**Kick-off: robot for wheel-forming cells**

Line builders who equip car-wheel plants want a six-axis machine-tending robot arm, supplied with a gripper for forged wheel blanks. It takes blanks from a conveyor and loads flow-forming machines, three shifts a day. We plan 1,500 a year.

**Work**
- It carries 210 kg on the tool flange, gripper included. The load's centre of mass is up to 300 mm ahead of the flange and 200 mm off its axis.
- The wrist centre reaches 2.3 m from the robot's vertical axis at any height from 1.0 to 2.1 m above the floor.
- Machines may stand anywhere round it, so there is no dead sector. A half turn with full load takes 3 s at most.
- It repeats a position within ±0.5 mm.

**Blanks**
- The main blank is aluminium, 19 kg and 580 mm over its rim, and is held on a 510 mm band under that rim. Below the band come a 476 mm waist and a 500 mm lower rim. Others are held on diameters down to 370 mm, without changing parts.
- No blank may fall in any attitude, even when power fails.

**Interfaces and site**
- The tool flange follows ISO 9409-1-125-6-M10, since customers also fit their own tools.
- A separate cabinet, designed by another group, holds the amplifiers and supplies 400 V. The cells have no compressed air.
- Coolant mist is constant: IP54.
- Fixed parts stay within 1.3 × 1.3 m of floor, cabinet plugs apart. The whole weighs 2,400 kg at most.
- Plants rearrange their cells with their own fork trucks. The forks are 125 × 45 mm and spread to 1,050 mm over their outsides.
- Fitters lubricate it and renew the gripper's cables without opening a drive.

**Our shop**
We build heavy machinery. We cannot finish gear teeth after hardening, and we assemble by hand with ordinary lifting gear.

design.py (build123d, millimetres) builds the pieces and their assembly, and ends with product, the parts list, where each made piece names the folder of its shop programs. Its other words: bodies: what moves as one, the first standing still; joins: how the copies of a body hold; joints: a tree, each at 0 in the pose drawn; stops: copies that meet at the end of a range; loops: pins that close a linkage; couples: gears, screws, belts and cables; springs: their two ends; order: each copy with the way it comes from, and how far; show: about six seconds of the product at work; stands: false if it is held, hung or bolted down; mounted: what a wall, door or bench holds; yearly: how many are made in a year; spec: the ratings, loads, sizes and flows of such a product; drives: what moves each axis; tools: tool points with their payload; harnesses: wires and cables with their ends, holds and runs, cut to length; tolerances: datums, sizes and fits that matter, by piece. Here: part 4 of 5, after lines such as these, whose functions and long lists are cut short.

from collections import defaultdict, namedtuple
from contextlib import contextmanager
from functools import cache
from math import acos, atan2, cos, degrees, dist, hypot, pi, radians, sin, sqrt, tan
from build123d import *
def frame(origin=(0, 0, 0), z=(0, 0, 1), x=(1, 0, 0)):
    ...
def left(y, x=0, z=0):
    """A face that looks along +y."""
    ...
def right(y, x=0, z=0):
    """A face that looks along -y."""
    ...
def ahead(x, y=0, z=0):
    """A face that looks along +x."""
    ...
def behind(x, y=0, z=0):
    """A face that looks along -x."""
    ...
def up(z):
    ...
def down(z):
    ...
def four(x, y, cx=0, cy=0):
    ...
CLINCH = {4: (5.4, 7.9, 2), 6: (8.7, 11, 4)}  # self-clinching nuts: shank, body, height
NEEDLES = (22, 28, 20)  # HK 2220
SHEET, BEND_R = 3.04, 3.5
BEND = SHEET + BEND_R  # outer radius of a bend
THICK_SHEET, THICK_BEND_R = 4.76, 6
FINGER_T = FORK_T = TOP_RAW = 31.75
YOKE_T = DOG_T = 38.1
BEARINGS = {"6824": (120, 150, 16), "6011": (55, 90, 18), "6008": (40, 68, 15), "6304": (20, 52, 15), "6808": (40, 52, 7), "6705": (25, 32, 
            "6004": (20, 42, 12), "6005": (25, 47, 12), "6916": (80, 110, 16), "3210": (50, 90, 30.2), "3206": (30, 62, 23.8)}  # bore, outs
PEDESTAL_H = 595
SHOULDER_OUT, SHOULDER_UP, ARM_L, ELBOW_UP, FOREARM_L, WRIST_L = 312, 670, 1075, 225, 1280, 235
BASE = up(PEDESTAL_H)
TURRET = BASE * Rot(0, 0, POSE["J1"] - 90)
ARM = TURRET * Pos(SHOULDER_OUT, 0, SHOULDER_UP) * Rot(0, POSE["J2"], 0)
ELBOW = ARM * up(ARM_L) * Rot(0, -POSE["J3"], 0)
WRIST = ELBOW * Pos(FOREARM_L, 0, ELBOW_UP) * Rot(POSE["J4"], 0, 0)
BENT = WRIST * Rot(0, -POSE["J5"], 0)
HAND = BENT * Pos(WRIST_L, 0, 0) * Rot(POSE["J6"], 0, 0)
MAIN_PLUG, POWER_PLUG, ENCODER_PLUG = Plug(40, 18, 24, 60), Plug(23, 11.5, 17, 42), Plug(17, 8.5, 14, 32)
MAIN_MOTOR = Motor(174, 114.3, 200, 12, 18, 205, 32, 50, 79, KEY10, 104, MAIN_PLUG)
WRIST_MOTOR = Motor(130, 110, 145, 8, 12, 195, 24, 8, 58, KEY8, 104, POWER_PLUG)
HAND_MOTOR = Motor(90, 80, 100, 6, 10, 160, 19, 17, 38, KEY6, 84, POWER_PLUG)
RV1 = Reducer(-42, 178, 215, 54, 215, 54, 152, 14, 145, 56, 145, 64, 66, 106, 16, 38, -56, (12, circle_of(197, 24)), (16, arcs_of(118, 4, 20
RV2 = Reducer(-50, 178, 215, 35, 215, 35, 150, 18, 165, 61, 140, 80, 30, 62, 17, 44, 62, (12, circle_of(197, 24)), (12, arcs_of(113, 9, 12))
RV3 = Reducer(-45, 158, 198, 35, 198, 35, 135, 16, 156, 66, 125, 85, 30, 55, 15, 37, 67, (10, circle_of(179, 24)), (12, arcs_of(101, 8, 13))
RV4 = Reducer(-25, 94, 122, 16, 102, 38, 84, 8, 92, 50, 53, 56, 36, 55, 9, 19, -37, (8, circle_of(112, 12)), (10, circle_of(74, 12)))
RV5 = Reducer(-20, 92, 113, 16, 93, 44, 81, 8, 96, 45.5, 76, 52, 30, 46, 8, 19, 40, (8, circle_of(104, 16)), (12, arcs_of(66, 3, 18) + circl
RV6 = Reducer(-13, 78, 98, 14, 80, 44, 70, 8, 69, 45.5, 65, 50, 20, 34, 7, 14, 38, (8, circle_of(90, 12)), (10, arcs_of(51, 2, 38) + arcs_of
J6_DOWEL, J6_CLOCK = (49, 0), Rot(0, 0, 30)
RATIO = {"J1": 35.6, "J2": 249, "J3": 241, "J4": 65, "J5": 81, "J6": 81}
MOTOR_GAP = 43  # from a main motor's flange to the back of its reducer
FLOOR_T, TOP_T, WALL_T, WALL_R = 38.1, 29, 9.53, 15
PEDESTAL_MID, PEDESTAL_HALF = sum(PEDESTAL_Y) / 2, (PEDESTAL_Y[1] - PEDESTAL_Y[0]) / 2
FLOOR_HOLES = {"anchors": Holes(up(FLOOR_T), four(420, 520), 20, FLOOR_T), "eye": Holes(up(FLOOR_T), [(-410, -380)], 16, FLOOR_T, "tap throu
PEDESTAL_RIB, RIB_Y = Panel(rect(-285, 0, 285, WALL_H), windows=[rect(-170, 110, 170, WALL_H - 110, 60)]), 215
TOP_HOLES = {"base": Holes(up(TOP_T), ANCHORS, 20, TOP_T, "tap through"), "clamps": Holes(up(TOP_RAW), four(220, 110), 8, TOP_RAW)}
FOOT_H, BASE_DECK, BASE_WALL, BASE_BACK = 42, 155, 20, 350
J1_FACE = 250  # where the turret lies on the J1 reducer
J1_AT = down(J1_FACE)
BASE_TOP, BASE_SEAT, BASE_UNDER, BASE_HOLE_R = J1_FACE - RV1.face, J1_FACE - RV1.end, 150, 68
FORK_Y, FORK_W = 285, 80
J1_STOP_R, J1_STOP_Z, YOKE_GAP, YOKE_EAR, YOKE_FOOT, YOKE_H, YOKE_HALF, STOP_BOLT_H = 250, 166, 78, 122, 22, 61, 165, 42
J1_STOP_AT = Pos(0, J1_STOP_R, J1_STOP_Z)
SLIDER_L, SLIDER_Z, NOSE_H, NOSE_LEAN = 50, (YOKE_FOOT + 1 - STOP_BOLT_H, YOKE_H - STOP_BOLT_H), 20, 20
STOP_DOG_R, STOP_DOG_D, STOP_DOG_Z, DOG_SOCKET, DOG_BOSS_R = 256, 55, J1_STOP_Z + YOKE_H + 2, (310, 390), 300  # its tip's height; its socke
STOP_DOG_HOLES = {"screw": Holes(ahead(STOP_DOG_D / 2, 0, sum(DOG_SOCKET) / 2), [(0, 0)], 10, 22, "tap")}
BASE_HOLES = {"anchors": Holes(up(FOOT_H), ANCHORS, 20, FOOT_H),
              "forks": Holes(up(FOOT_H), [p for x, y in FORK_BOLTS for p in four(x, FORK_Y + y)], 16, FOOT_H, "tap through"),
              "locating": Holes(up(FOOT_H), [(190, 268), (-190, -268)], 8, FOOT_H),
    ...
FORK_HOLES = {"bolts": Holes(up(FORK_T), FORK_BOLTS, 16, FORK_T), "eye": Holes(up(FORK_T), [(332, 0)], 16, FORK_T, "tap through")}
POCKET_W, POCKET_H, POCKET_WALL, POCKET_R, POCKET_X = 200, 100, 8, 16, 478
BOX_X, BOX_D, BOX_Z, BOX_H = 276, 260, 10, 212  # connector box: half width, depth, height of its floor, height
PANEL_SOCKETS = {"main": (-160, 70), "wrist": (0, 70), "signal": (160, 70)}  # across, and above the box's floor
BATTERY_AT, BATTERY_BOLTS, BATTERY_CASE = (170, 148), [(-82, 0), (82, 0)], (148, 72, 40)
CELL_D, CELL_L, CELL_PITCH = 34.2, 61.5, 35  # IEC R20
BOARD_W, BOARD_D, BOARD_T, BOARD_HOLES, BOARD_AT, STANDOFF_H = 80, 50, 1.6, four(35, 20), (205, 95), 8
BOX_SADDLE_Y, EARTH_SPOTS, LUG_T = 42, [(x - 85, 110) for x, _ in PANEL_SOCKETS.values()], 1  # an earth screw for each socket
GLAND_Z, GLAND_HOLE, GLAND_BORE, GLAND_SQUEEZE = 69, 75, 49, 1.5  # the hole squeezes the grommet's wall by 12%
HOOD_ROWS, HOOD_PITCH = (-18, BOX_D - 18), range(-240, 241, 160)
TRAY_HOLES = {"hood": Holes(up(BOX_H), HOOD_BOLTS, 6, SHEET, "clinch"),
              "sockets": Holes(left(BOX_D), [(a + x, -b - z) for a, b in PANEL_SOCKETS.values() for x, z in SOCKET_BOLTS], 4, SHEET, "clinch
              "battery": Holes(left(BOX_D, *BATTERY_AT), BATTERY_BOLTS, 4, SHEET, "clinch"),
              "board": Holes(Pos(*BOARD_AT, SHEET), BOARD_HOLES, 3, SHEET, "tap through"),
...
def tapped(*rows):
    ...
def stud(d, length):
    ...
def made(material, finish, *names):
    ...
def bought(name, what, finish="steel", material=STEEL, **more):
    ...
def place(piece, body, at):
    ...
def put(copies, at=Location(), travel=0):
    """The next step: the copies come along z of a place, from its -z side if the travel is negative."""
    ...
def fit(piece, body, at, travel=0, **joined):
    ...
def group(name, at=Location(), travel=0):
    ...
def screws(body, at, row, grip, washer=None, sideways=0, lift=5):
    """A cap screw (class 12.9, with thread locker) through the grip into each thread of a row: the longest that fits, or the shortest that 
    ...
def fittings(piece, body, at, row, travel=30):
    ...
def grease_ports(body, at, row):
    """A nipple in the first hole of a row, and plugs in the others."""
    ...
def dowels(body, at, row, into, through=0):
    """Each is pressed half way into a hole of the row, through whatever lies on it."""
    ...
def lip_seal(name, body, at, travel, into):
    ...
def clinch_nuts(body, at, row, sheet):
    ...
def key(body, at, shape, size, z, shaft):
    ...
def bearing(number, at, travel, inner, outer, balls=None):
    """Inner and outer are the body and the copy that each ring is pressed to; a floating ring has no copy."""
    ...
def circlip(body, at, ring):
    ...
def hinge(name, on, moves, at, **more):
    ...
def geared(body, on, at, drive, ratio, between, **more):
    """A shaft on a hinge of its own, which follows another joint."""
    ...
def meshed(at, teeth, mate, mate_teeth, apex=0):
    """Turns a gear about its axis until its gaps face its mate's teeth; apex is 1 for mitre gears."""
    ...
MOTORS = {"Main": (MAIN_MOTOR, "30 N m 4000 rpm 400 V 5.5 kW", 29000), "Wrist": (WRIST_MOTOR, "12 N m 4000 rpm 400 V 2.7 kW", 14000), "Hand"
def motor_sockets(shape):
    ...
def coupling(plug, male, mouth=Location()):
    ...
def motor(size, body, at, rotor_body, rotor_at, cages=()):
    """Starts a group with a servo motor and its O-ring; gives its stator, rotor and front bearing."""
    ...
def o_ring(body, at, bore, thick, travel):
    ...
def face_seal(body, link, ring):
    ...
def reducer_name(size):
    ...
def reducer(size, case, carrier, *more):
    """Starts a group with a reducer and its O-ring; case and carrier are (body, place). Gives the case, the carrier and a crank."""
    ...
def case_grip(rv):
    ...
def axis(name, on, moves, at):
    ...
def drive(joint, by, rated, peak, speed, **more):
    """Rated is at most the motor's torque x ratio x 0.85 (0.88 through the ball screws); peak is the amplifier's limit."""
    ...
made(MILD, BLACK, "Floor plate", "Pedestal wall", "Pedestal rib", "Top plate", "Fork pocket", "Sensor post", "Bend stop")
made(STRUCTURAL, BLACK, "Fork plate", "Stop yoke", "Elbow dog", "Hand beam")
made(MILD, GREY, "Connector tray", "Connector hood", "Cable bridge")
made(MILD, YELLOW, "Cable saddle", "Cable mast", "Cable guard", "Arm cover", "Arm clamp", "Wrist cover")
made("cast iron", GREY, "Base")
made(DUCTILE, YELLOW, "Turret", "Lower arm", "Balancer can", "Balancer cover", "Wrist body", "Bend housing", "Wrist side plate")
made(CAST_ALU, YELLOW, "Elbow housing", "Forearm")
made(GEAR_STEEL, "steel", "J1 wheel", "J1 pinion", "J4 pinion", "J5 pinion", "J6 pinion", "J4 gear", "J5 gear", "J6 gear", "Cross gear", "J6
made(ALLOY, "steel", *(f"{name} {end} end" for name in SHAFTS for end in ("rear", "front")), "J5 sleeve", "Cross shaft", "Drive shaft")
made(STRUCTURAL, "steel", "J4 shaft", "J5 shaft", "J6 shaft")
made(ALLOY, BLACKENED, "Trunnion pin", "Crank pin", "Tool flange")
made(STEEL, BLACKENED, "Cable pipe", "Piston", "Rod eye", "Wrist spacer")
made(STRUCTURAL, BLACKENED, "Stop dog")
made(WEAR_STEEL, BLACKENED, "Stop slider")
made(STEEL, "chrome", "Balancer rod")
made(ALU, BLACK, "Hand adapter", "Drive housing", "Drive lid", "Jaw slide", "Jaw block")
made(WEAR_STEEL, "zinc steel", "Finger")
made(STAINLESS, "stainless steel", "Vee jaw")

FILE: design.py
made("FR4", "green plastic", "Battery board")
made(STRUCTURAL, YELLOW, "Cable outrigger", "Dress bracket")
made(STRUCTURAL, "zinc steel", "Jaw keeper")
made(CAST_ALU, YELLOW, "Wrist cap")
made(STRUCTURAL, YELLOW, "Conduit bracket")
made(GEAR_STEEL, "steel", "Hand gear", "Hand pinion")
for piece, male, threads in (("Balancer rod", True, zip((down(ROD_SPAN[0]), up(ROD_SPAN[1])), ROD_THREADS)), ("Piston", False, [(up(PISTON_H), PISTON_H)]), ("Rod eye", False, [(EYE_MOUTH, EYE_THREAD)]),
                             (bought("Lock nut", "thin hexagon nut ISO 8675 M36 x 2", BLACKENED), False, [(up(LOCK_NUT_H), LOCK_NUT_H)])):
    pieces[piece]["threads"] = [{"male": male, "d": ROD_D, "pitch": ROD_PITCH, "from": point(at, 0, 0, 0), "to": point(at, 0, 0, -length)} for at, length in threads]
bought("Eyebolt", "eyebolt DIN 580 M16", "zinc steel", threads=stud(16, 27))
bought("Grease nipple", "grease nipple DIN 71412 M8", BLACKENED, threads=stud(8, 5.5))
for size in (8, 10):
    bought(f"Screw plug M{size}", f"socket screw plug M{size} with sealing ring", BLACKENED, threads=stud(size, 5.5))
bought("Breather", "sintered breather plug M10", "brass", "brass C360", threads=stud(10, 8))
bought("Stop bolt", "shoulder screw ISO 7379 20 x 200, M16", BLACKENED, ALLOY, threads=[stud(16, YOKE_EAR + YOKE_GAP + 22)[0] | {"from": [0, 0, -YOKE_EAR - YOKE_GAP]}])
bought("Needle bearing", "drawn cup needle bearing HK 2220, 22 x 28 x 20", material="bearing steel 100Cr6")
for piece, size in (("Buffer", J2_BUFFER), ("Elbow buffer", J3_BUFFER)):
    bought(piece, f"polyurethane buffer {size.d} x {size.high}, 95 Shore A, with M{size.thread} stud", "black rubber", "TPU", threads=stud(size.thread, size.stud))
bought("Pipe seal", "radial lip seal 100 x 125 x 12", "black rubber", "rubber NBR")
bought("Hood gasket", "self-adhesive closed-cell EPDM foam tape 12 x 6", "black rubber", "foam")
bought("Rim gasket", "self-adhesive closed-cell EPDM foam tape 28 x 3", "black rubber", "foam")
bought("Cable gland", "split EMC cable grommet, hole 75, IP54, with a conductive insert that earths every screen", "black rubber", "rubber NBR")
bought("Pipe liner", "push-in edge grommet for a 90 bore", "black rubber", "TPU")
bought("Sealing cap", "rubber-covered sealing cap 30 x 8", "black rubber", "rubber NBR")
bought("Drive pin", "slotted spring pin 4 x 20, heavy duty", BLACKENED, "spring steel")
bought("Finger dowel", "hardened dowel pin ISO 8734 {} x {}".format(*FINGER_DOWEL), material="bearing steel 100Cr6")
bought("End washer", "shaft end washer 8.4 x 32 x 3")
bought("Wide washer", "shaft end washer 8.4 x 44 x 3")
bought("Short bush", "self-lubricating bronze plain bearing bush 40 x 50 x 25", "bronze", "phosphor bronze")
bought("Long bush", "self-lubricating bronze plain bearing bush 40 x 50 x 40", "bronze", "phosphor bronze")
bought("Rod bush", "self-lubricating bronze plain bearing bush 36 x 45 x 40", "bronze", "phosphor bronze")
for which, coil in SPRINGS.items():
    mean = coil.outer - coil.wire
    bought(f"{which} spring", f"shot-peened compression spring {coil.wire} x {coil.outer} x {coil.free}, {78500 * coil.wire ** 4 / (8 * mean ** 3 * coil.turns):.0f} N/mm, {coil.hand}-hand, ground ends", BLACK, "spring steel",
           grams=round(0.00785 * (coil.turns + 1.5) * pi * mean * pi * coil.wire ** 2 / 4, -2))
bought("Panel socket", "heavy-duty EMC bulkhead socket, size 24 B, 46 contacts of 16 A and earth", "grey paint", CAST_ALU, grams=320)
bought("Power socket", "heavy-duty EMC bulkhead socket, size 24 B, six modules, power contacts 40 A 830 V, and earth", "grey paint", CAST_ALU, grams=420)
bought("Battery case", "battery holder for 4 D cells, with lid and leads", "black plastic", "ABS", threads=tapped(BATTERY_LID_HOLES))
bought("Battery lid", "lid of the battery holder", "black plastic", "ABS")
bought("D cell", "alkaline cell LR20 1.5 V", grams=140)
bought("Standoff", "hexagon spacer M3 x 8, male-female", "brass", "brass C360", threads=stud(3, 5) + tapped(STANDOFF_HOLES))
bought("Main plug", "angled EMC motor plug M40, 10 poles, 70 A", BLACK, "zinc", grams=380, threads=coupling(MAIN_PLUG, False))
bought("Power plug", "angled EMC motor plug M23, 6 poles", BLACK, "zinc", threads=coupling(POWER_PLUG, False))
bought("Encoder plug", "angled signal plug M17, 7 poles", BLACK, "zinc", threads=coupling(ENCODER_PLUG, False))
bought("Dress socket", "hybrid flange socket M40, 18 poles", BLACK, "zinc", grams=180, threads=coupling(DRESS_PLUG, True, up(DRESS_MOUTH)))
bought("Dress plug", "hybrid plug M40, 18 poles, with an EMC gland for three cables", BLACK, "zinc", grams=320, threads=coupling(DRESS_PLUG, False))
bought("Conduit guide", "sliding holder for 3/4 inch conduit", "black plastic", "PA6")
bought("Conduit holder", "fixed holder for 3/4 inch conduit", "black plastic", "PA6")
for part, grams, threads in (("stator", 1300, coupling(DRESS_PLUG, True, RING_MOUTH) + tapped(RING_LUG_HOLE)), ("rotor", 700, [])):
    bought(f"Slip ring {part}", "through-bore slip ring for a servo tool, bore 160, IP54, 6 ways of 10 A 600 V and 12 screened signal ways, with M40 socket and three leads", BLACK, ALU, grams=grams, threads=threads)
bought("Rail", "profile rail guide size 20, long roller carriage, black-chromed", BLACKENED, threads=[])
bought("Carriage", "profile rail guide size 20, long roller carriage, black-chromed", BLACKENED, threads=tapped(CARRIAGE_HOLES))
bought("Sensor box", "I/O module 24 V in a sealed box 180 x 104 x 76", "#d8d8d2 plastic", "PC", grams=600)
bought("Part sensor", "photoelectric distance sensor 24 V", "black plastic", "ABS", grams=60, threads=tapped(SENSOR_HOLES))
bought("Wheel blank", "forged wheel blank", "aluminium", ALU, prop=True)
pieces.update({"Washer M20": {"bought": "ISO7089 M20", "finish": BLACKENED}, "Earth screw": {"bought": "ISO4762 M6x10", "finish": "zinc steel"},
               "Washer M12": {"bought": "ISO7089 M12", "finish": BLACKENED},  # hardened, 300 HV
               "Tool dowel": {"bought": "ISO2338 10x30"}, **{f"Clinch nut M{d}": {"bought": f"CLINCH M{d}"} for d in CLINCH}})


# ---------------------------------------------------------------- putting it together, from the floor to the hand

def build_pedestal():
    middle = Pos(0, PEDESTAL_MID, 0)
    floor = fit("Floor plate", "base", middle)
    ribs = [place("Pedestal rib", "base", right(side * RIB_Y + WALL_T / 2, 0, FLOOR_T)) for side in (1, -1)]
    joins.extend([rib, floor, "weld"] for rib in put(ribs, middle, 50))  # MAG fillet welds throughout
    top = fit("Top plate", "base", up(PEDESTAL_H - TOP_T), 50, weld=ribs)
    for turn in (0, 180):
        fit("Pedestal wall", "base", middle * Rot(0, 0, turn) * right(WALL_T - PEDESTAL_HALF, 0, FLOOR_T), 700, weld=[floor, top])
    joins.append(["Pedestal wall-1", "Pedestal wall-2", "weld"])
    fittings("Eyebolt", "base", middle, FLOOR_HOLES["eye"])


def build_j1_stop():
    at, travel = BASE * J1_STOP_AT, YOKE_GAP - SLIDER_L / 2
    dowels("base", BASE, BASE_HOLES["stop dowels"], "Base-1")
    with group("J1 stop", at, 30):
        yoke = fit("Stop yoke", "base", at * right(YOKE_T / 2))
        slider, = put([place("Stop slider", "J1 stop", at * right(YOKE_T / 2, 0, STOP_BOLT_H))], at, 50)
        fit("Stop bolt", "base", at * ahead(YOKE_EAR, 0, STOP_BOLT_H), 230)
    screws("base", BASE, BASE_HOLES["stop"], YOKE_FOOT)
    joints.append({"name": "J1 stop", "type": "slide", "on": "base", "moves": "J1 stop", "at": point(at, 0, 0, STOP_BOLT_H), "axis": way(at, 1, 0, 0), "range": [-travel, travel]})
    stops.extend({"joint": "J1 stop", "at": end, "between": [slider, yoke]} for end in (-travel, travel))


def build_j1():
    axis("J1", "base", "turret", BASE * up(J1_FACE))
    wheel_at, motor_at = TURRET * up(J1_WHEEL_Z), TURRET * J1_MOTOR_AT
    with group("swivel", BASE, 100):
        turret = fit("Turret", "turret", TURRET)
        fit("Stop dog", "turret", TURRET * Pos(STOP_DOG_R, 0), -150)
        screws("turret", TURRET * Pos(STOP_DOG_R, 0), STOP_DOG_HOLES["screw"], DOG_BOSS_R - STOP_DOG_R - STOP_DOG_D / 2)
        fit("Pipe seal", "turret", TURRET * up(PIPE_SEAL_Z), -150, press=turret)
        with group("J1 reducer", BASE, -200):
            centre = place(bought("J1 centre gear", reducer_name("J1"), threads=tapped(CENTRE_GEAR_HOLES)), "J1 centre gear", TURRET * J1_AT)
            _, carrier, crank = reducer("J1", ("turret", TURRET * J1_AT), ("base", BASE * J1_AT), centre)
            wheel = fit("J1 wheel", "J1 centre gear", wheel_at, 80)
            screws("J1 centre gear", TURRET * J1_AT, CENTRE_GEAR_HOLES, J1_WHEEL_HOLES["bolts"].depth)
            bearing("6824", TURRET * up(J1_CHAMBER[1]), 40, ("J1 centre gear", centre), ("turret", turret))
        screws("turret", TURRET, TURRET_HOLES["J1 case"], case_grip(RV1))
        pipe = fit("Cable pipe", "base", BASE * up(BASE_SEAT - 6), -260, press=carrier)
        for mouth in (down(0), up(CABLE_PIPE.inner[0][2])):
            fit("Pipe liner", "base", BASE * up(BASE_SEAT - 6) * mouth, 30, press=pipe)
        with group("base", BASE, -100):
            fit("Base", "base", BASE)
            fittings("Screw plug M10", "base", BASE, BASE_HOLES["J1 outlet"])
            build_j1_stop()
        screws("base", BASE * J1_AT, carrier_holes(RV1), BASE_SEAT - BASE_UNDER)
    screws("base", up(PEDESTAL_H - TOP_T), TOP_HOLES["base"], FOOT_H + 3, ("Washer M20", 3), 300)
    pinion_at = meshed(motor_at * down(0), J1_PINION.teeth, wheel_at, J1_WHEEL.teeth) * down(0)
    with group("J1 motor", motor_at, -130):
        parts, pinion = motor_with_pinion("Main", "turret", motor_at, "J1 rotor", pinion_at, "J1 pinion", 30)
    screws("turret", TURRET, TURRET_HOLES["J1 motor"], MAIN_MOTOR.flange)
    grease_ports("turret", TURRET, TURRET_HOLES["J1 grease"])
    fit("Cable mast", "turret", TURRET * MAST_AT, 20)
    screws("turret", TURRET, TURRET_HOLES["mast"], SHEET)
    for row in ("rear saddle", "front saddle"):
        strap("Cable saddle", "turret", TURRET, TURRET_HOLES[row], SADDLE_H)
    geared("J1 centre gear", "turret", wheel_at, "J1", -RATIO["J1"], [centre, crank], unit=True)
    geared("J1 rotor", "turret", motor_at * down(0), "J1 centre gear", -J1_WHEEL.teeth / J1_PINION.teeth, [pinion, wheel])
    drive("J1", parts, 4200, 10000, 80)


def motor_with_pinion(size, body, at, rotor_body, rotor_at, pinion, hub, cages=()):
    shape = MOTORS[size][0]
    parts = motor(size, body, at, rotor_body, rotor_at, cages)
    pinion = fit(pinion, rotor_body, rotor_at * up(shape.shoulder), 80)
    screws(rotor_body, rotor_at, shaft_end(shape), shape.shoulder + hub + END_WASHER[2] - shape.tip, ("Wide washer" if size == "Main" else "End washer", END_WASHER[2]))
    return parts, pinion


def build_fork_pockets():
    feet = {(i, j): BASE * Pos(0, j * FORK_Y, FOOT_H) * Rot(0, 0, 90 - 90 * i) for i, j in four(1, 1)}
    for k, ((i, j), at) in enumerate(feet.items(), 1):
        with group(f"fork pocket {k}", at, 30):
            plate = fit("Fork plate", "base", at if i == j else at * down(FORK_T))  # two of them lie the other way up
            fit("Fork pocket", "base", at * right(0, POCKET_X, FORK_T + POCKET_H / 2), 100, weld=plate)
    screws("base", BASE, BASE_HOLES["forks"]._replace(depth=36), FORK_T, sideways=300)  # the screws end short of the sole
    for at in feet.values():
        fittings("Eyebolt", "base", at, FORK_HOLES["eye"])


BOX = BASE * Pos(0, BASE_BACK, BOX_Z)
BATTERY = BOX * TRAY_HOLES["battery"].at


def build_connector_box():
    with group("connector tray", left(0), 50):
        tray = fit("Connector tray", "base", BOX)
        fit("Cable gland", "base", BOX * left(0, 0, GLAND_Z), -20, press=tray)
        for row in TRAY_HOLES.values():
            if row.kind == "clinch":
                clinch_nuts("base", BOX, row, tray)
    screws("base", BASE, BASE_HOLES["box"], SHEET)
    fittings("Earth screw", "base", BOX * up(LUG_T), TRAY_HOLES["earth"], 15)
    for name, spot in PANEL_SOCKETS.items():
        fit("Panel socket" if name == "signal" else "Power socket", "base", BOX * left(BOX_D, *spot), 30)
    screws("base", BOX, TRAY_HOLES["sockets"], 4)
    fit("Battery case", "base", BATTERY, 30)
    screws("base", BOX, TRAY_HOLES["battery"], 4)
    put([place("D cell", "base", BATTERY * Pos((k - 1.5) * CELL_PITCH, 0, BATTERY_CASE[2] - CELL_D / 2) * Rot(0, 0, 180 * k) * left(-CELL_L / 2)) for k in range(4)], BATTERY, 50)
    fit("Battery lid", "base", BATTERY * up(BATTERY_CASE[2]), 20)
    screws("base", BATTERY, BATTERY_LID_HOLES, 2)
    fittings("Standoff", "base", BOX, TRAY_HOLES["board"])
    fit("Battery board", "base", BOX * TRAY_HOLES["board"].at * up(STANDOFF_H), 220)
    screws("base", BOX * TRAY_HOLES["board"].at, STANDOFF_HOLES._replace(spots=BOARD_HOLES), BOARD_T)
    strap("Cable bridge", "base", BOX, TRAY_HOLES["saddle"], BRIDGE_H)


def strap(piece, body, at, row, high):
    copy = fit(piece, body, at * row.at * up(high), high)
    screws(body, at, row, SHEET)
    return copy


def coaxial_drive(name, rv, body, link, at, motor_at, carrier, holes, sense):
    """A reducer on one side of a casting's wall, and on the other its motor with the input gear."""
    with group(f"{name} reducer", link * at, 80):
        _, _, crank = reducer(name, (body, link * at), carrier)
    screws(body, link, holes[f"{name} case"], case_grip(rv))
    with group(f"{name} motor", link * motor_at, -220):
        parts = motor("Main", body, link * motor_at, f"{name} rotor", link * motor_at)
        gear = fit(bought(f"{name} input gear", reducer_name(name)), f"{name} rotor", link * motor_at * up(MOTOR_GAP - rv.rear), 60)
        screws(f"{name} rotor", link * motor_at, shaft_end(MAIN_MOTOR), 9)
    screws(body, link, holes[f"{name} motor"], MAIN_MOTOR.flange)
    fittings("Screw plug M8", body, link, holes[f"{name} grease"])  # the outlet; the nipple is on the arm, beyond the reducer
    geared(f"{name} rotor", body, link * motor_at, name, sense * RATIO[name], [gear, crank], unit=True)
    return parts


def build_j2():
    axis("J2", "turret", "arm", TURRET * J2_AT)
    for at in BUFFER_AT:
        fit("Buffer", "turret", TURRET * at, 30)
    carrier = ARM * ARM_J2_AT * up(J2_FACE)
    drive("J2", coaxial_drive("J2", RV2, "turret", TURRET, J2_AT, J2_MOTOR_AT, ("arm", carrier), TURRET_HOLES, 1), 6300, 17000, 90)
    put([place("Lower arm", "arm", ARM)], carrier, 30)
    screws("arm", carrier, carrier_holes(RV2), ARM_HOLES["J2"].depth)
    for row in ("J2 grease", "J3 grease"):
        fittings("Grease nipple", "arm", ARM, ARM_HOLES[row])


def build_balancer():
    rod_at, eye_at = BALANCER * up(ROD_OUT - EYE_L - ROD_L), BALANCER * frame((-EYE_W / 2, 0, ROD_OUT), (1, 0, 0), (0, 0, 1))
    with group("balancer", BALANCER, -700):
        can = fit("Balancer can", "can", BALANCER)
        for at in (ahead(CAN_BOSS - TRUNNION_BUSH[2]), behind(TRUNNION_BUSH[2] - CAN_BOSS)):
            fit("Short bush", "can", BALANCER * at, 40, press=can)
        with group("piston", BALANCER, 500):
            fit("Balancer rod", "rod", rod_at)
            fit("Lock nut", "rod", BALANCER * up(PISTON_Z + PISTON_H), -70)
            fit("Piston", "rod", BALANCER * up(PISTON_Z), -50)
        for name, (z, _) in SPRING_SEATS.items():
            fit(f"{name} spring", "can", BALANCER * up(z), 600)
        with group("can cover", BALANCER, 250):  # closed in a press
            cover = fit("Balancer cover", "can", BALANCER * up(CAN_MOUTH))
            fit("Rod bush", "can", BALANCER * up(CAN_MOUTH + COVER_H - ROD_BUSH[2]), 60, press=cover)
        screws("can", BALANCER, CAN_HOLES["cover"], COVER_SEAT)
        fittings("Breather", "can", BALANCER * up(CAN_MOUTH), CAN_COVER_HOLES["vents"])
        fittings("Screw plug M10", "can", BALANCER * up(PLUG_SUNK), CAN_HOLES["lifting"])
        fit("Lock nut", "rod", rod_at * up(ROD_L - LOCK_NUT_H), 70)
        eye, = put([place("Rod eye", "rod", eye_at)], BALANCER, 50)
        fit("Long bush", "rod", eye_at * up((EYE_W - EYE_BUSH[2]) / 2), 60, press=eye)
    for pin, body, link, row in (*(("Trunnion pin", "turret", TURRET, TURRET_HOLES[f"{side} trunnion"]) for side in TRUNNIONS), ("Crank pin", "arm", ARM, ARM_HOLES["crank"])):
        fit(pin, body, link * row.at * down(PIN_FLANGE), -110)  # a jack draws the rod out to meet the crank pin
        screws(body, link, row, PIN_FLANGE)
    for at in places["Trunnion pin"]:
        fittings("Grease nipple", "turret", at, TRUNNION_PIN_HOLES["grease"])
    hinge("trunnion", "turret", "can", BALANCER * ahead(0), range=[-45, 15])
    joints.append({"name": "rod", "type": "slide", "on": "can", "moves": "rod", "at": point(BALANCER, 0, 0, CAN_MOUTH), "axis": way(BALANCER), "range": [ROD_IN - ROD_OUT - 2, 135]})


def build_elbow():
    axis("J3", "arm", "elbow", ELBOW * right(J3_FACE))
    carrier = ARM * ARM_J3_AT * up(J3_FACE)
    with group("elbow", carrier, -60):
        housing = fit("Elbow housing", "elbow", ELBOW)
        drive("J3", coaxial_drive("J3", RV3, "elbow", ELBOW, J3_AT, J3_MOTOR_AT, ("arm", carrier), ELBOW_HOLES, 1), 6100, 15000, 95)
        dog_at = ELBOW * right(DOG_Y + DOG_T)
        fit("Elbow dog", "elbow", dog_at, -30)
        screws("elbow", ELBOW, ELBOW_HOLES["dog"], DOG_T)
        dowels("elbow", ELBOW, ELBOW_HOLES["dog dowels"], housing, DOG_T)  # reamed through dog and housing together
        for end in ("front", "rear"):
            fittings("Elbow buffer", "elbow", dog_at, DOG_HOLES[f"{end} buffers"])
    screws("arm", carrier, carrier_holes(RV3), ARM_HOLES["J3"].depth)


FORE = ELBOW * SPINE
ROLLED = WRIST * ahead(-FOREARM_L)
SHAFT_AT = {"J4": FORE, "J5": ROLLED, "J6": ROLLED}

def build_forearm():
    axis("J4", "elbow", "wrist", ELBOW * J4_AT)
    face_seal("elbow", ELBOW, ROOT_SEAL)
    with group("forearm", FORE, 200):
        forearm = fit("Forearm", "elbow", FORE)
        lip_seal("J4 input", "elbow", FORE * down(WEB_X), -70, forearm)
        fittings("Grease nipple", "elbow", FORE, FOREARM_HOLES["inlet"])
        for row in ("outlet", "rear fixture", "front fixture"):
            fittings("Screw plug M8", "elbow", FORE, FOREARM_HOLES[row])
        with group("J4 reducer", FORE, 80):
            sun = place(bought("J4 input gear", reducer_name("J4")), "J4 shaft", ELBOW * J4_AT)
            _, carrier, crank = reducer("J4", ("elbow", ELBOW * J4_AT), ("wrist", ROLLED * up(J4_FACE)), sun)
            lip_seal("J4 carrier", "wrist", ROLLED * up(J4_FACE + 30), 40, carrier)
        screws("elbow", FORE, FOREARM_HOLES["J4 case"], case_grip(RV4))
        outer, outer_at, around = ("elbow", forearm), FORE, ("J4 shaft", sun)
        for name, number in STACK_BEARINGS.items():
            body, at, seat_at = f"{name} shaft", SHAFT_AT[name], outer_at * STACK_CLIPS[name].at * down(0)
            lip_seal(body, outer[0], seat_at * up(BEARINGS[number][2] + SEAL_GAP), -60, outer[1])
            with group(body, FORE, -1000):
                tube = fit(body, body, at)
                rear, front = (fit(f"{name} {end} end", body, at, travel, weld=tube) for end, travel in (("rear", -30), ("front", 30)))
                bearing(number, seat_at, -80, (body, rear), outer)
                key(body, at, SHAFTS[name].rear, *SHAFT_KEYS[name], rear)
            circlip(outer[0], outer_at, STACK_CLIPS[name])
            outer_at = at * up(STACK_X[name])
            outer = (body, fit(f"{name} gear", body, outer_at, -60, press=rear))  # with sealant in the keyway
            if name in STEADIES:
                bearing(STEADIES[name][0], at * up(STEADIES[name][1]), 90, (body, None), around)
                around = (body, front)
    screws("elbow", ELBOW, ELBOW_HOLES["forearm"], ROOT_T + 2.5, ("Washer M12", 2.5), 35)
    geared("J4 shaft", "elbow", FORE * up(NOSE_X), "J4", RATIO["J4"], [sun, crank], unit=True)


def cross_cartridge(name, body, at, housing, cage=None):
    with group(name, at, 130):
        shaft = fit("Cross shaft", body, at)
        key(body, at, CROSS_SHAFT, *CROSS_KEYS[0], shaft)
        gear = fit("Small mitre gear", body, at, -40, press=shaft)
        bearing("3206", at * up(CROSS_BEARING), 80, (body, shaft), housing, cage)
        key(body, at, CROSS_SHAFT, *CROSS_KEYS[1], shaft)
    return shaft, gear


J6_CARRIER = HAND * ahead(J6_FACE - WRIST_L) * J6_CLOCK


def build_tool_flange(carrier):
    """On the bench, with the carrier's back on the anvil."""
    dowels("hand", J6_CARRIER, J6_DOWEL_HOLES, carrier)
    with group("tool flange", HAND * ahead(0), 30):
        flange = fit("Tool flange", "hand", HAND * ahead(0))
        fit("Sealing cap", "hand", HAND * ahead(-16.5), 30, press=flange)
    screws("hand", J6_CARRIER, carrier_holes(RV6), 5.5)


def wrist_reducer(name, case, carrier, input_at, mitre):
    with group(f"{name} reducer", case[1], 80):
        shaft = place(bought(f"{name} input shaft", reducer_name(name)), f"{name} input", input_at)
        _, output, crank = reducer(name, case, carrier, shaft)
        gear = fit("Large mitre gear" if mitre is BIG_MITRE else "Small mitre gear", f"{name} input", input_at, -40, press=shaft)
        if name == "J6":
            build_tool_flange(output)
    geared(f"{name} input", case[0], case[1], name, RATIO[name], [shaft, crank], unit=True)
    return gear


def build_wrist():
    axis("J5", "wrist", "bend", WRIST * right(J5_FACE))
    axis("J6", "bend", "hand", BENT * J6_AT)
    for name, mitre in (("Large", BIG_MITRE), ("Small", SMALL_MITRE)):
        bought(f"{name} mitre gear", f"hardened mitre gear, module {mitre.module}, {mitre.teeth} teeth", material=GEAR_STEEL)
    back, big, small, spur = WRIST * behind(0), BIG_MITRE.teeth, SMALL_MITRE.teeth, CROSS_GEAR.teeth
    first = meshed(WRIST * right(0), small, back, small, 1)
    second = meshed(BENT * right(0, CROSS_CENTRES), spur, first, spur)
    with group("wrist", ROLLED, 120):
        body = fit("Wrist body", "wrist", WRIST)
        fit("Seal ring", "wrist", WRIST * right(0), 50, press=body)
        first_shaft, first_mitre = cross_cartridge("first cross shaft", "first cross shaft", first, ("wrist", body), "cross cage")
        circlip("wrist", WRIST, CROSS_CLIPS[0])
        with group("wrist input", back, 220):
            sleeve = fit("J5 sleeve", "J5 shaft", back)
            lip_seal("Stub", "J5 shaft", back * up(BIG_MITRE.front + NEEDLES[2] + SEAL_GAP), -40, sleeve)
            fit("Needle bearing", "J5 shaft", back * up(BIG_MITRE.front), -40, press=sleeve)
            key("J5 shaft", back, J5_SLEEVE, *SLEEVE_KEYS[0], sleeve)
            bearing("3210", back * up(SLEEVE_BEARING), 130, ("J5 shaft", sleeve), ("wrist", body))
            with group("J6 stub", back, 200):
                stub = fit("J6 stub", "J6 shaft", back)
                bearing("6904", back * up(STUB_BEARING), 80, ("J6 shaft", stub), ("J5 shaft", sleeve), "stub cage")
            circlip("J5 shaft", back, STUB_CLIP)
            key("J6 shaft", back, J6_STUB, *STUB_KEYS[0], stub)
            sleeve_mitre = fit("Large mitre gear", "J5 shaft", back, -60, press=sleeve)
            stub_mitre = fit("Small mitre gear", "J6 shaft", back, -40, press=stub)
        with group("wrist spacer", back, 100):
            lip_seal("Sleeve", "wrist", back * up(SLEEVE_SEAL_SPAN[0]), -20, fit("Wrist spacer", "wrist", back))
            o_ring("wrist", back * SPACER_SEAL.at * up(SPACER_SEAL.high / 2), 84.5, 3, 40)
        j5_mitre = wrist_reducer("J5", ("wrist", WRIST * J5_AT), ("bend", BENT * J5_AT), meshed(WRIST * left(0), big, back, big, 1), BIG_MITRE)
        screws("wrist", WRIST, WRIST_BODY_HOLES["J5 case"], case_grip(RV5))
        with group("bend housing", first, 260):
            housing = fit("Bend housing", "bend", BENT)
            lip_seal("Bend", "bend", BENT * left(SEAL_GAP - CROSS_GEAR_AT), -70, housing)
        bearing("6916", first * up(CROSS_GEAR_AT), 60, ("wrist", body), ("bend", housing))
        put([place("Wrist side plate", "bend", BENT)], first, -30)
        dowels("bend", BENT, BEND_HOLES["dowels"], housing)
        for at, threads, row in ((BENT * J5_AT, carrier_holes(RV5), "carrier"), (BENT, BEND_HOLES["ear"], "ear")):
            screws("bend", at, threads, SIDE_PLATE_HOLES[row].depth - SIDE_PLATE_HOLES[row].sunk)
        cap_at = BENT * SIDE_PLATE_HOLES["cap"].at
        fit("Wrist cap", "bend", cap_at, 20)
        screws("bend", BENT, SIDE_PLATE_HOLES["cap"], WRIST_CAP_SEAT)
        second_shaft, second_mitre = cross_cartridge("second cross shaft", "second cross shaft", second, ("bend", housing))
        circlip("bend", BENT, CROSS_CLIPS[1])
        spurs = [fit("Cross gear", f"{name} cross shaft", at * up(CROSS_GEAR_AT), 60, press=shaft) for name, at, shaft in (("first", first, first_shaft), ("second", second, second_shaft))]
        cover_at = BENT * right(GEAR_CASE_Y[0])
        fit("Wrist cover", "bend", cover_at, 20)
        screws("bend", BENT, BEND_HOLES["cover"], WRIST_COVER_T)
        grease_ports("bend", cover_at, WRIST_COVER_HOLES["grease"])
        for at, holes in ((cap_at, WRIST_CAP_HOLES), (BENT, BEND_HOLES)):
            fittings("Screw plug M8", "bend", at, holes["outlet"])
        j6_mitre = wrist_reducer("J6", ("bend", BENT * J6_AT), ("hand", J6_CARRIER), meshed(BENT * ahead(CROSS_CENTRES), small, second, small, 1), SMALL_MITRE)
        screws("bend", BENT, BEND_HOLES["J6 case"], case_grip(RV6))
        face_seal("wrist", WRIST, WRIST_SEAL)
    screws("wrist", ROLLED * up(J4_FACE), carrier_holes(RV4), WRIST_FLANGE_T, sideways=200)  # those under J5 have 65 or more above their heads, for a torque wrench with a bit socket
    for k, at in enumerate(BEND_STOP_AT, 1):
        fit("Bend stop", "wrist", WRIST * at, 10)
        screws("wrist", WRIST, WRIST_BODY_HOLES[f"stop {k}"], THICK_SHEET)
    geared("second cross shaft", "bend", second * up(CROSS_BEARING), "J6 input", -1, [second_mitre, j6_mitre])
    geared("J5 shaft", "wrist", ROLLED * up(FOREARM_L - SLEEVE_BEARING), "J5 input", 1, [sleeve_mitre, j5_mitre])
    geared("cross cage", "wrist", first * up(CROSS_BEARING), "J5", 1, spurs)
    geared("first cross shaft", "cross cage", first * up(CROSS_BEARING), "second cross shaft", -1, spurs)
    geared("stub cage", "wrist", ROLLED * up(FOREARM_L - STUB_BEARING), "cross cage", 1, [stub_mitre, first_mitre])
    geared("J6 shaft", "stub cage", ROLLED * up(FOREARM_L - STUB_BEARING), "first cross shaft", 1, [stub_mitre, first_mitre])


def build_wrist_motors():
    for name, shares, rated, peak, speed in (("J4", [], 1500, 3900, 120), ("J5", ["J4"], 1370, 3400, 120), ("J6", ["J4", "stub cage"], 960, 2800, 190)):
        at, ratio, cages = ELBOW * WRIST_MOTOR_AT[name], -STACK[name].teeth / PINIONS[name].teeth, [f"{name} motor bearing {k + 1}" for k in range(len(shares))]
        with group(f"{name} motor", at, -140):
            parts, pinion = motor_with_pinion("Wrist", "elbow", at, f"{name} rotor", meshed(at, PINIONS[name].teeth, SHAFT_AT[name], STACK[name].teeth), f"{name} pinion", 51, cages)
        for body, on, share in zip([*cages, f"{name} rotor"], ["elbow", *cages], [*shares, f"{name} shaft"]):
            geared(body, on, at, share, ratio, [pinion, f"{name} gear-1"])
        drive(name, parts, rated, peak, speed, **{"J5": {"with": "J4"}, "J6": {"with": "J5"}}.get(name, {}))  # J6 turns with J4 as well
    screws("elbow", ELBOW, ELBOW_HOLES["wrist motors"], WRIST_MOTOR.flange)
    grease_ports("elbow", ELBOW, ELBOW_HOLES["gear grease"])
    fittings("Screw plug M8", "elbow", ELBOW, ELBOW_HOLES["gear outlet"])


SENSOR_BOX_AT = HAND * behind(BEAM_X[0], 250, SENSOR_BOX_BOLTS[0][1])
SENSOR_POST_AT = HAND * ahead(BEAM_X[1], *SENSOR_FOOT)
SENSOR_AT = SENSOR_POST_AT * frame((0, 14 + BEND, BEND + 142.5), (0, 1, 0), (-1, 0, 0))


def build_hand():
    flange, screw_at, motor_at = HAND * ahead(0), HAND * SCREW_AT, HAND * HAND_MOTOR_AT
    dowels("hand", flange, TOOL_FLANGE_HOLES["dowel"], "Tool flange-1")
    adapter = fit("Hand adapter", "hand", flange, 30)
    screws("hand", flange, TOOL_FLANGE_HOLES["tool"], ADAPTER_HOLES["tool"].depth - ADAPTER_HOLES["tool"].sunk)
    dowels("hand", flange, ADAPTER_HOLES["dowels"]._replace(spots=BEAM_DOWELS), adapter)
    fit("Conduit bracket", "bend", BENT * up(BRACKET_Z), 20)
    screws("bend", BENT, BEND_HOLES["bracket"], THICK_SHEET)
    put([place("Slip ring stator", "bend", BENT), place("Slip ring rotor", "hand", HAND)], flange, 100)
    for row in COLLAR_HOLES.values():
        screws("hand", flange, row, COLLAR_GRIP)
    screws("bend", BENT, RING_LUG_HOLE, THICK_SHEET)
    with group("hand", flange, 40):
        dowels("hand", HAND, BEAM_HOLES["drive dowels"], fit("Hand beam", "hand", HAND))
        screws("hand", HAND, BEAM_HOLES["stops"], 0)
        with group("hand drive", flange, 40):
            housing = fit("Drive housing", "hand", HAND)
            with group("drive shaft", screw_at, 100):
                shaft = fit("Drive shaft", "screws", screw_at)
                bearing("6005", screw_at * up(DRIVE_Y[1] - BEARINGS["6005"][2]), -40, ("screws", shaft), ("hand", housing))
                key("screws", screw_at, DRIVE_SHAFT, *DRIVE_KEYS[0], shaft)
                wheel = fit("Hand gear", "screws", screw_at * up(DRIVE_Y[0] + HAND_MOTOR.shoulder), 80, press=shaft)
                bearing("6004", screw_at * up(DRIVE_Y[2]), 40, ("screws", shaft), ("hand", "Drive lid-1"))
            rotor_at = meshed(motor_at, HAND_PINION.teeth, screw_at, HAND_GEAR.teeth)
            with group("hand motor", motor_at, -70):
                parts = motor("Hand", "hand", motor_at, "hand rotor", rotor_at)
            screws("hand", HAND, DRIVE_HOLES["motor"], HAND_MOTOR.flange)
            pinion = fit("Hand pinion", "hand rotor", rotor_at * up(HAND_MOTOR.shoulder), 60)
            screws("hand rotor", rotor_at, shaft_end(HAND_MOTOR), 1 + END_WASHER[2], ("End washer", END_WASHER[2]))
            dowels("hand", HAND, DRIVE_HOLES["lid dowels"], housing)
            put([place("Drive lid", "hand", HAND)], screw_at, 40)
            screws("hand", HAND, DRIVE_HOLES["lid"], LID_T)
            fittings("Grease nipple", "hand", HAND, DRIVE_HOLES["grease"])
            fittings("Screw plug M8", "hand", HAND, DRIVE_HOLES["outlet"])
        screws("hand", HAND, DRIVE_HOLES["foot"], BEAM_HOLES["drive"].depth - BEAM_HOLES["drive"].sunk)
        for side, jaw in ((1, "near jaw"), (-1, "far jaw")):
            for z in RAIL_Z:
                fit("Rail", "hand", HAND * ahead(BEAM_X[1], side * RAIL_Y, z), 30)
                screws("hand", HAND, BEAM_HOLES["rails"]._replace(spots=[(side * RAIL_Y + y, z) for y in RAIL_BOLTS]), RAIL_H - RAIL_HOLES.sunk)
                put([place("Carriage", jaw, HAND * ahead(BEAM_X[1], side * JAW_Y, z))], screw_at, side * 150)
        nuts = [build_jaw(side, jaw, hand, at) for side, jaw, hand, at in ((1, "near jaw", "Right", screw_at), (-1, "far jaw", "Left", HAND * right(0, *SCREW_AXIS)))]
        for y in DRIVE_PINS:
            fit("Drive pin", "screws", screw_at * ahead(-10, 0, y), 30, press=shaft)
        fit("Sensor box", "hand", SENSOR_BOX_AT, 20)
        screws("hand", HAND, BEAM_HOLES["box"], 3)
        fit("Sensor post", "hand", SENSOR_POST_AT, 20)
        screws("hand", HAND, BEAM_HOLES["sensor"], SHEET)
        fit("Part sensor", "hand", SENSOR_AT, 20)
        screws("hand", SENSOR_AT, SENSOR_HOLES, SHEET)
    screws("hand", flange, ADAPTER_HOLES["beam"], BEAM_HOLES["adapter"].depth - BEAM_HOLES["adapter"].sunk)
    geared("screws", "hand", screw_at * up(DRIVE_Y[1]), "near jaw", -360 / BALL_LEAD, nuts[0], unit=True)
    couples.append({"follows": "far jaw", "drive": "screws", "ratio": -BALL_LEAD / 360, "between": nuts[1][::-1], "unit": True})
    geared("hand rotor", "hand", motor_at, "screws", -HAND_GEAR.teeth / HAND_PINION.teeth, [pinion, wheel])
    drive("near jaw", parts, 1100, 2100, 300)


def build_jaw(side, jaw, hand, screw_at):
    """One jaw with its ball screw, finger, keeper and vee; gives the screw and the nut."""
    slide_at, what = HAND * ahead(BEAM_X[1] + CARRIAGE[2], side * JAW_Y), f"ball screw {BALL_SCREW_D} x {BALL_LEAD}, {hand.lower()} hand, black-chromed"
    fit("Jaw slide", jaw, slide_at, 20)
    for z in RAIL_Z:
        screws(jaw, HAND * ahead(BEAM_X[1], side * JAW_Y, z), CARRIAGE_HOLES, 9.5)
    block, = put([place("Jaw block", jaw, HAND * Pos(0, side * JAW_Y, 0))], slide_at, 20)
    screws(jaw, slide_at, SLIDE_HOLES["jaw"], JAW_HOLES["slide"].depth - JAW_HOLES["slide"].sunk)
    pair = put([place(bought(f"{hand} ball screw", what, BLACKENED, threads=tapped(BALL_END_HOLE)), "screws", screw_at), place(bought(f"{hand} ball nut", what, BLACKENED), jaw, screw_at * up(JAW_Y + JAW_W / 2))], screw_at, 480)
    screws(jaw, HAND * Pos(0, side * JAW_Y, 0), JAW_HOLES["left nut" if side > 0 else "right nut"], NUT_FLANGE)
    screws("screws", screw_at, BALL_END_HOLE, END_WASHER[2], ("End washer", END_WASHER[2]))
    turned_over = HAND * up(FINGER_Z) * Rot(90 + 90 * side, 0, 0) * up(-FINGER_Z)
    finger_at, vee_at = turned_over * right(-FINGER_Y), turned_over * Pos(BLANK_X, THICK_SHEET - FINGER_Y, FINGER_Z - VEE_T / 2)
    put([place("Finger", jaw, finger_at)], slide_at, 70)
    for spot in FINGER_DOWELS:
        fit("Finger dowel", jaw, finger_at * Pos(*spot, (FINGER_T - FINGER_DOWEL[1]) / 2), 90, press=block)
    screws(jaw, finger_at, FINGER_HOLES["jaw"], (JAW_W - SLOT_W) / 2)
    fit("Jaw keeper", jaw, HAND * Pos(BLANK_X, 0, FINGER_Z) * Rot(0, 0, 90 + 90 * side) * left(-FINGER_Y), 30)
    put([place("Vee jaw", jaw, vee_at)], HAND, 60)
    screws(jaw, vee_at, VEE_HOLES["finger"], FINGER_T + THICK_SHEET)
    joints.append({"name": jaw, "type": "slide", "on": "hand", "moves": jaw, "at": point(slide_at, 0, 0, 0), "axis": way(screw_at), "range": list(GRIP_RANGE)})
    return pair


SERVOS = {"J1": ("Main", 1, "turret", way(TURRET * J1_MOTOR_AT, 0, 1, 0)), "J2": ("Main", 2, "turret", way(TURRET, 0, -0.6, -0.8)), "J3": ("Main", 3, "elbow", way(FORE)),  # the motor, and the way its cables leave
          "J4": ("Wrist", 1, "elbow", way(ELBOW, 0.5, -0.866, 0)), "J5": ("Wrist", 2, "elbow", way(ELBOW, 0.8, 0, -0.6)), "J6": ("Wrist", 3, "elbow", way(ELBOW, 0.8, 0, 0.6)), "H": ("Hand", 1, "hand", way(HAND, -1, 0, 0))}
PLUG_PIECES, motor_plugs = {MAIN_PLUG: "Main plug", POWER_PLUG: "Power plug", ENCODER_PLUG: "Encoder plug"}, defaultdict(list)
DRESS = FORE * FOREARM_PADS[0]
DRESS_SOCKET = DRESS * DRESS_HOLES["socket"].at

def build_cable_ways():
    for row in ("low clamp", "high clamp"):
        strap("Arm clamp", "arm", ARM, ARM_HOLES[row], CLAMP_H)
    with group("outrigger", ELBOW, 20):
        clinch_nuts("elbow", ELBOW, OUTRIGGER_NUTS, fit("Cable outrigger", "elbow", ELBOW * ELBOW_SADDLES[0]))
    screws("elbow", ELBOW, ELBOW_HOLES["outrigger"], OUTRIGGER_T)
    strap("Cable saddle", "elbow", ELBOW, OUTRIGGER_NUTS, SADDLE_H)
    strap("Cable saddle", "elbow", ELBOW, ELBOW_HOLES["saddle"], SADDLE_H)
    with group("dress bracket", DRESS, 20):
        fit("Dress bracket", "elbow", DRESS)
        fit("Dress socket", "elbow", DRESS_SOCKET, 40)
        screws("elbow", DRESS, DRESS_HOLES["socket"], 4)
    screws("elbow", FORE, FOREARM_HOLES["bracket"], THICK_SHEET)
    for body, mouth, at, row in (("elbow", DRESS_SOCKET * up(DRESS_MOUTH), DRESS, DRESS_HOLES["holder"]), ("bend", BENT * RING_MOUTH, BENT * up(BRACKET_Z), BRACKET_HOLES["holder"])):
        fit("Dress plug", body, mouth, 15)
        fit("Conduit holder", body, at * row.at, 20)
        screws(body, at, row, HOLDER_FOOT, lift=GUIDE_H + CONDUIT_D)
    fit("Conduit guide", "elbow", FORE * FOREARM_HOLES["guide"].at, 20)
    screws("elbow", FORE, FOREARM_HOLES["guide"], 5)
    for name, (size, n, body, cable_way) in SERVOS.items():
        for shell, mouth in motor_sockets(MOTORS[size][0]).values():
            at = places[f"{size} motor housing"][n - 1] * mouth
            at = frame(at.position, way(at), cable_way)
            plug = fit(PLUG_PIECES[shell], body, at, 15)
            motor_plugs[name].append((plug, at * ahead(shell.long, 0, shell.high)))
            if name == "J2":  # it is brought in along the motor, from outside the turret
                steps[-1][-1] = {"put": [plug], "path": [way(at, 0, 0, 15), way(TURRET, 0, -200, 0)]}
    for piece, body, at, link, row in (("Cable guard", "turret", TURRET * right(CHEEK_Y + SHEET), TURRET, TURRET_HOLES["guard"]), ("Arm cover", "arm", ARM * right(ARM_PAD + SHEET), ARM, ARM_HOLES["cover"])):
        fit(piece, body, at, -20)
        screws(body, link, row, SHEET)
    for y in HOOD_ROWS:
        fit("Rim gasket", "base", BOX * Pos(0, y, BOX_H), 20, glue="Connector tray-1")
    with group("connector hood", BOX, 40):
        hood = fit("Connector hood", "base", BOX * up(HOOD_Z))
        for side, x in ((-1, HOOD_X + BEND_R - GASKET_T), (1, -HOOD_X - BEND_R)):
            fit("Hood gasket", "base", BOX * ahead(x), side * 20, glue=hood)
    screws("base", BOX, TRAY_HOLES["hood"], HOOD_Z - BOX_H + SHEET)


def load_blank():
    at = HAND * Pos(BLANK_X, 0, 0)
    fit("Wheel blank", "blank", at, 150)
    steps[-1][-1]["aside"] = {copy: way(HAND, 0, side * GRIP_RANGE[1], 0) for side, jaw in ((1, "near jaw"), (-1, "far jaw")) for copy in bodies[jaw]}
    # The vees clamp the blank with 1,100 N, and the motor's brake keeps that; it comes out once they open
    joints.append({"name": "blank", "type": "slide", "on": "hand", "moves": "blank", "at": point(at, 0, 0, 0), "axis": way(at), "range": [0, 150], "comes_out": True, "holds_by": ["Vee jaw-1", "Wheel blank-1"], "after": {"near jaw": GRIP_RANGE[1]}})


for build in (build_pedestal, build_j1, build_fork_pockets, build_connector_box, build_j2, build_balancer, build_elbow, build_forearm, build_wrist, build_wrist_motors, build_hand, build_cable_ways, load_blank):
    build()


# ---------------------------------------------------------------- wiring

# The cabinet (3 x 400 V) holds the main breaker, amplifiers, brake outputs and fused supplies; all of them reach the arm through the three sockets on the box.
#   400 V motor phases, J1 to J3: one amplifier axis each, 80 A peak and 14 A steady; each phase has two 40 A contacts of the main socket, and two screened cores of 2.5 mm2.
#   400 V motor phases, J4 to J6 and the hand: 40 A peak and 7 A steady (the hand's 2.5); each phase has one 40 A contact of the wrist socket, and a screened core of 1.5 mm2.
#   90 V brakes: one switched output of 0.5 A each; a two-core cable from the wrist socket's 17-pole module to each motor's power plug.
#   5 V encoders: 0.3 A and one serial input each; two twisted pairs, screened from the signal socket to the encoder's plug.
#   6 V encoder memory: four D cells, through the battery board's 200 mA fuse and a 470 ohm resistor each, 0.3 mA; a two-core cable to each encoder's plug. Cells are changed with the cabinet on.
#   24 V, 1 A: the sensor box on the hand, by the I/O cable; the box feeds and reads the part sensor.
#   The hand's 18 cores cross J4 and J5 in the conduit, and J6 through the slip ring.
#   Earth: a core beside each set of phases, and a wire from each socket's leading contact to a screw of its own in the box.
#   Screens: all are bared in the box's EMC grommet, and the phases' also in the plugs' shells; each signal screen has a drain wire, with a pin of its own in every plug.
# The stop buttons on cabinet and pendant open two contactors ahead of the amplifiers and drop the brake outputs. The arm has no fan.


def led(at, *points):
    return [point(at, *p) for p in points]


def covered(cover, *via):
    return {"via": via, "cover": cover}


def tie(copy, at, spot, along):
    return {"tie": copy, "at": point(at, *spot), "along": way(at, *along)}


def socket(copy, kind, at, **more):
    return {"on": copy, "by": kind, "at": point(at, 0, 0, 0), "out": way(at), **more}


def cable(kind, d, start, end, cores):
    """Start and end are a plug and the number of its pins that come before this cable's."""
    return {"kind": kind, "d": d, "from": start[0], "to": end[0], "cores": [[net, str(start[1] + pin), str(end[1] + pin), *rest] for pin, (net, *rest) in enumerate(cores, 1)]}


def phase_cores(name):
    return [(f"{name} {phase}", colour, 2.5 if name == "H" else 7) for phase, colour in zip("UVW", ("brown", "black", "grey"))]


def brake_cores(name):
    return [(f"{name} BRAKE+", "red 0.5 mm2", 0.5), (f"{name} BRAKE-", "white 0.5 mm2", 0.5)]


def encoder_cores(name):
    return [(f"{name} 5V", "red 0.5 mm2", 0.3), (f"{name} 0V", "blue 0.5 mm2", 0.3), (f"{name} DATA+", "green", 0.02), (f"{name} DATA-", "yellow", 0.02), (f"{name} SCREEN", "grey", 0)]


def memory_cores(name):
    return [(f"{name}_BAT", "orange", 0.001), ("GND", "black", 0.001)]


def io_cable(start, end):
    return cable("5x0.34 screened twisted-pair torsion robot cable", 6, start, end, [("+24V", "brown", 1), ("IO+", "white", 0.02), ("IO 0V", "blue", 1), ("IO-", "black", 0.02), ("IO SCREEN", "grey", 0)])


def motor_ends(name):
    size, n, _, _ = SERVOS[name]
    return {name + end: socket(f"{size} motor {part}-{n}", f"M{plug.thread} {poles}", at, drawn=copy, keyed="by the length of its branch, and a marker sleeve", fitted_in_place=True)
            for end, poles, (copy, at), (part, (plug, _)) in zip("pe", (10 if size == "Main" else 6, 7), motor_plugs[name], motor_sockets(MOTORS[size][0]).items())}


def motor_runs(name, hold, lengths, at, way_there):
    return [covered("sleeve", hold, length, *led(at, *way_there), name + end) for end, length in zip("pe", lengths)]


def arm_harness():
    """No cable is thicker than 6, so that each bears J1's twist."""
    ends, cables, wires = {"memory": {"board": "Battery board-1", "ref": "J2"}}, [], []
    sockets = (("Power socket-1", 25, 40), ("Power socket-2", 34, 40), ("Panel socket-1", 47, 16))  # the last pole is the leading earth contact
    for k, ((name, spot), (copy, poles, amps), earth) in enumerate(zip(PANEL_SOCKETS.items(), sockets, EARTH_SPOTS), 1):
        ends[name] = socket("Connector tray-1", f"heavy-duty {poles}", BOX * right(BOX_D - 8, *spot), drawn=copy, amps=amps, mm2=4, keyed="coding pins", fitted_in_place=True)
        ends[f"{name}_earth"] = {"on": f"Earth screw-{k}", "by": "ring M6", "at": point(BOX, *earth, SHEET), "out": way(BOX, 1, 0, 0), "row": way(BOX)}
        wires.append(["PE", f"{name}.{poles}", f"{name}_earth.1", "4 mm2 green-yellow", 0])
    ends["dress"] = socket("Dress bracket-1", "M40 18", DRESS_SOCKET * down(-DRESS_REAR), drawn="Dress socket-1", fitted_in_place=True)
    for k, name in enumerate(SERVOS):
        power, encoder, before = ("dress", "dress", 6) if name == "H" else (f"{name}p", f"{name}e", 0)
        source, first, poles, mm2, d = ("main", 8 * k, 8, 2.5, 5.4) if SERVOS[name][0] == "Main" else ("wrist", 4 * (k - 3), 4, 1.5, 4.7)
        ends |= {} if name == "H" else motor_ends(name)
        for module in range(0, poles, 4):
            cables += [cable(f"1x{mm2} screened torsion robot cable", d, (source, first + pin), (power, pin), [core]) for pin, core in enumerate(phase_cores(name), module)]
            wires.append(["PE", f"{source}.{first + module + 4}", f"{power}.{module + 4}", f"{mm2} mm2 flex green-yellow", 0])
        memory = cable("2x0.25 torsion robot cable", 4, ("memory", k), (encoder, before + 5), memory_cores(name))
        memory["cores"][1][1] = str(k + 1 + len(SERVOS))  # the board's returns lie in the second row of its plug
        cables += [cable("2x0.5 torsion robot cable", 5, ("wrist", 16 + 2 * k), (power, poles), brake_cores(name)),
                   cable("5x0.25 screened twisted-pair torsion robot cable", 6, ("signal", 5 * k), (encoder, before), encoder_cores(name)), memory]
    cables.append(io_cable(("signal", 5 * len(SERVOS)), ("dress", 13)))
    across, bundle_r = (0, 1, 0), 18.5
    holds = {"box": tie("Cable bridge-1", BOX, (0, BOX_SADDLE_Y, GLAND_Z), across),
             "mast": tie("Cable mast-1", TURRET * MAST_AT, (0, -7, MAST_H - 25 + BEND), (0, 0, 1)),
             "rear": tie("Cable saddle-1", TURRET * DECK_SADDLES[0], (0, 0, SADDLE_H - bundle_r), across),
             "front": tie("Cable saddle-2", TURRET * DECK_SADDLES[1], (0, 0, SADDLE_H - bundle_r), across),
             "low": tie("Arm clamp-1", ARM * ARM_CLAMPS[0], (0, CLAMP_TIE_Y, CLAMP_H - bundle_r), across),
             "high": tie("Arm clamp-2", ARM * ARM_CLAMPS[1], (0, CLAMP_TIE_Y, CLAMP_H - bundle_r), across),
             "elbow": tie("Cable saddle-3", ELBOW * OUTRIGGER_NUTS.at, (0, 0, SADDLE_H - bundle_r), across),
             "motors": tie("Cable saddle-4", ELBOW * ELBOW_SADDLES[1], (0, 0, 39), across)}
    runs = [covered("ties", "main", 285, "box"), covered("ties", "wrist", 220, "box"), covered("ties", "signal", 285, "box"), covered("ties", "memory", 335, *led(BOX, (160, 105, 110), (70, 135, 110)), "box"),
            *([name, 220, *led(BOX, (x - 5, 150, 55), (x - 30, 112, 20)), f"{name}_earth"] for name, (x, _) in PANEL_SOCKETS.items()),
            # the cables lie loose and greased; the 600 along the axis take J1's twist, 300 degrees a metre where the thickest bears 330, and both bends are laid on 12 of its diameters
            ["box", 1520, *led(BASE, (0, 250, 52), (0, 95, 26), (0, 27, 54), (0, 0, 120), (0, 0, 420)), *led(TURRET, (-4, -6, 600), (-6, -8, 730), (-85, -22, 805), (-170, -36, 735)), "mast"],
            covered("ties", "mast", 430, *led(TURRET, (-178, -65, 520), (-240, -80, 452), (-295, -10, 437), (-278, 60, 437)), "rear"),
            covered("ties", "rear", 490, *led(TURRET, (-240, 225, 432), (-150, 290, 428), (-20, 290, 432)), "front"),
            covered("grey sleeve", "front", 850, *led(TURRET, (300, 295, 480), (430, 305, 560), (460, 310, 690), (390, 315, 800), (305, 312, 880)), "low"),
            covered("grey sleeve", "low", 555, *led(ARM, (118, 282, 360), (118, 278, 470), (118, 282, 590)), "high"),
            covered("grey sleeve", "high", 805, *led(ELBOW, (225, 335, 85), (215, 400, 140), (290, 470, 170), (340, 450, 240), (290, 370, 280), (240, 290, 310)), "elbow"),
            covered("ties", "elbow", 320, "motors"),
            covered("ties", "elbow", 350, *led(ELBOW, (240, 100, 402), (290, 15, 390)), "dress"),
            *motor_runs("J1", "mast", (470, 500), TURRET, [(-185, -90, 490), (-220, -200, 520)]),
            *motor_runs("J2", "mast", (960, 870), TURRET, [(-170, -110, 500), (-160, -290, 470), (0, -340, 470), (150, -290, 500)]),
            *motor_runs("J3", "motors", (740, 735), ELBOW, [(215, -170, 340), (200, -190, 100), (170, -190, -80)]),
            *motor_runs("J4", "elbow", (490, 555), ELBOW, [(225, 110, 405), (190, 0, 400), (90, -30, 395)]),
            *motor_runs("J5", "motors", (410, 485), ELBOW, [(200, -170, 350), (120, -180, 240)]),
            *motor_runs("J6", "motors", (415, 480), ELBOW, [(200, -175, 370), (120, -195, 280)])]
    return {"name": "Arm", "after": "Encoder plug-7", "ends": ends, "holds": holds, "runs": runs, "cables": cables, "wires": wires}


def hand_cables(power, encoder, io):
    """Each argument is a cable's start and end."""
    return [cable("6x0.75 screened torsion robot cable", 8.1, *power, [*phase_cores("H"), ("PE", "green-yellow", 0), *brake_cores("H")]),
            cable("7x0.34 screened twisted-pair torsion robot cable", 7, *encoder, encoder_cores("H") + memory_cores("H")), io_cable(*io)]


def dress_pack():
    """It crosses J4 and J5, and is changed without opening the arm's harness."""
    ends = {name: socket(on, "M40 18", places["Dress plug"][k] * up(DRESS_PLUG.long), drawn=f"Dress plug-{k + 1}", fitted_in_place=True) for k, (name, on) in enumerate((("dress", "Dress socket-1"), ("ring", "Slip ring stator-1")))}
    holds = {name: {"by": f"Conduit holder-{k + 1}", "at": point(at, 0, 0, GUIDE_H), "along": way(at, 0, 1, 0)} for k, (name, at) in enumerate(zip(("forearm", "wrist"), places["Conduit holder"]))}
    runs = [["dress", HOLDER_BACK - DRESS_PLUG.long, "forearm"], ["wrist", HOLDER_BACK - DRESS_PLUG.long, "ring"],
            covered("conduit 21", "forearm", 1515, *led(ELBOW, (760, 0, 360), (895, 40, 335), (915, 120, 245), (875, 225, 100), (825, 310, -15), (830, 375, -95), (905, 400, -80), (995, 375, -10), (1090, 310, 115)), "wrist")]
    return {"name": "Hand", "after": "Encoder plug-7", "ends": ends, "holds": holds, "runs": runs, "cables": hand_cables(*((("dress", before), ("ring", before)) for before in (0, 6, 13)))}


def ring_leads():
    """The slip ring's own three cables, to the hand's motor, its encoder and the sensor box."""
    plugs = {**motor_ends("H"), "io": socket("Sensor box-1", "M12 5", SENSOR_BOX_AT * right(-SENSOR_BOX[2] / 2 - 10, SENSOR_SOCKETS[0], 40))}
    ways = {"Hand motor": (160, [(-12, -112, 135)]), "Hand encoder": (220, [(8, -185, 55), (-5, -225, 110)]), "Hand signals": (200, [(5, 140, 115), (-12, 200, 120)])}
    return [{"name": name, "after": "Encoder plug-7", "ends": {"ring": socket("Slip ring rotor-1", "lead", HAND * RING_LEADS[plug], row=way(HAND * RING_LEADS[plug], 1, 0, 0), pitch=1.2), plug: plugs[plug]},
             "runs": [covered("orange sleeve" if plug == "io" else "sleeve", "ring", length, *led(HAND, *points), plug)], "cables": [lead]}
            for (name, (length, points)), plug, lead in zip(ways.items(), plugs, hand_cables(*((("ring", 0), (plug, 0)) for plug in plugs)))]
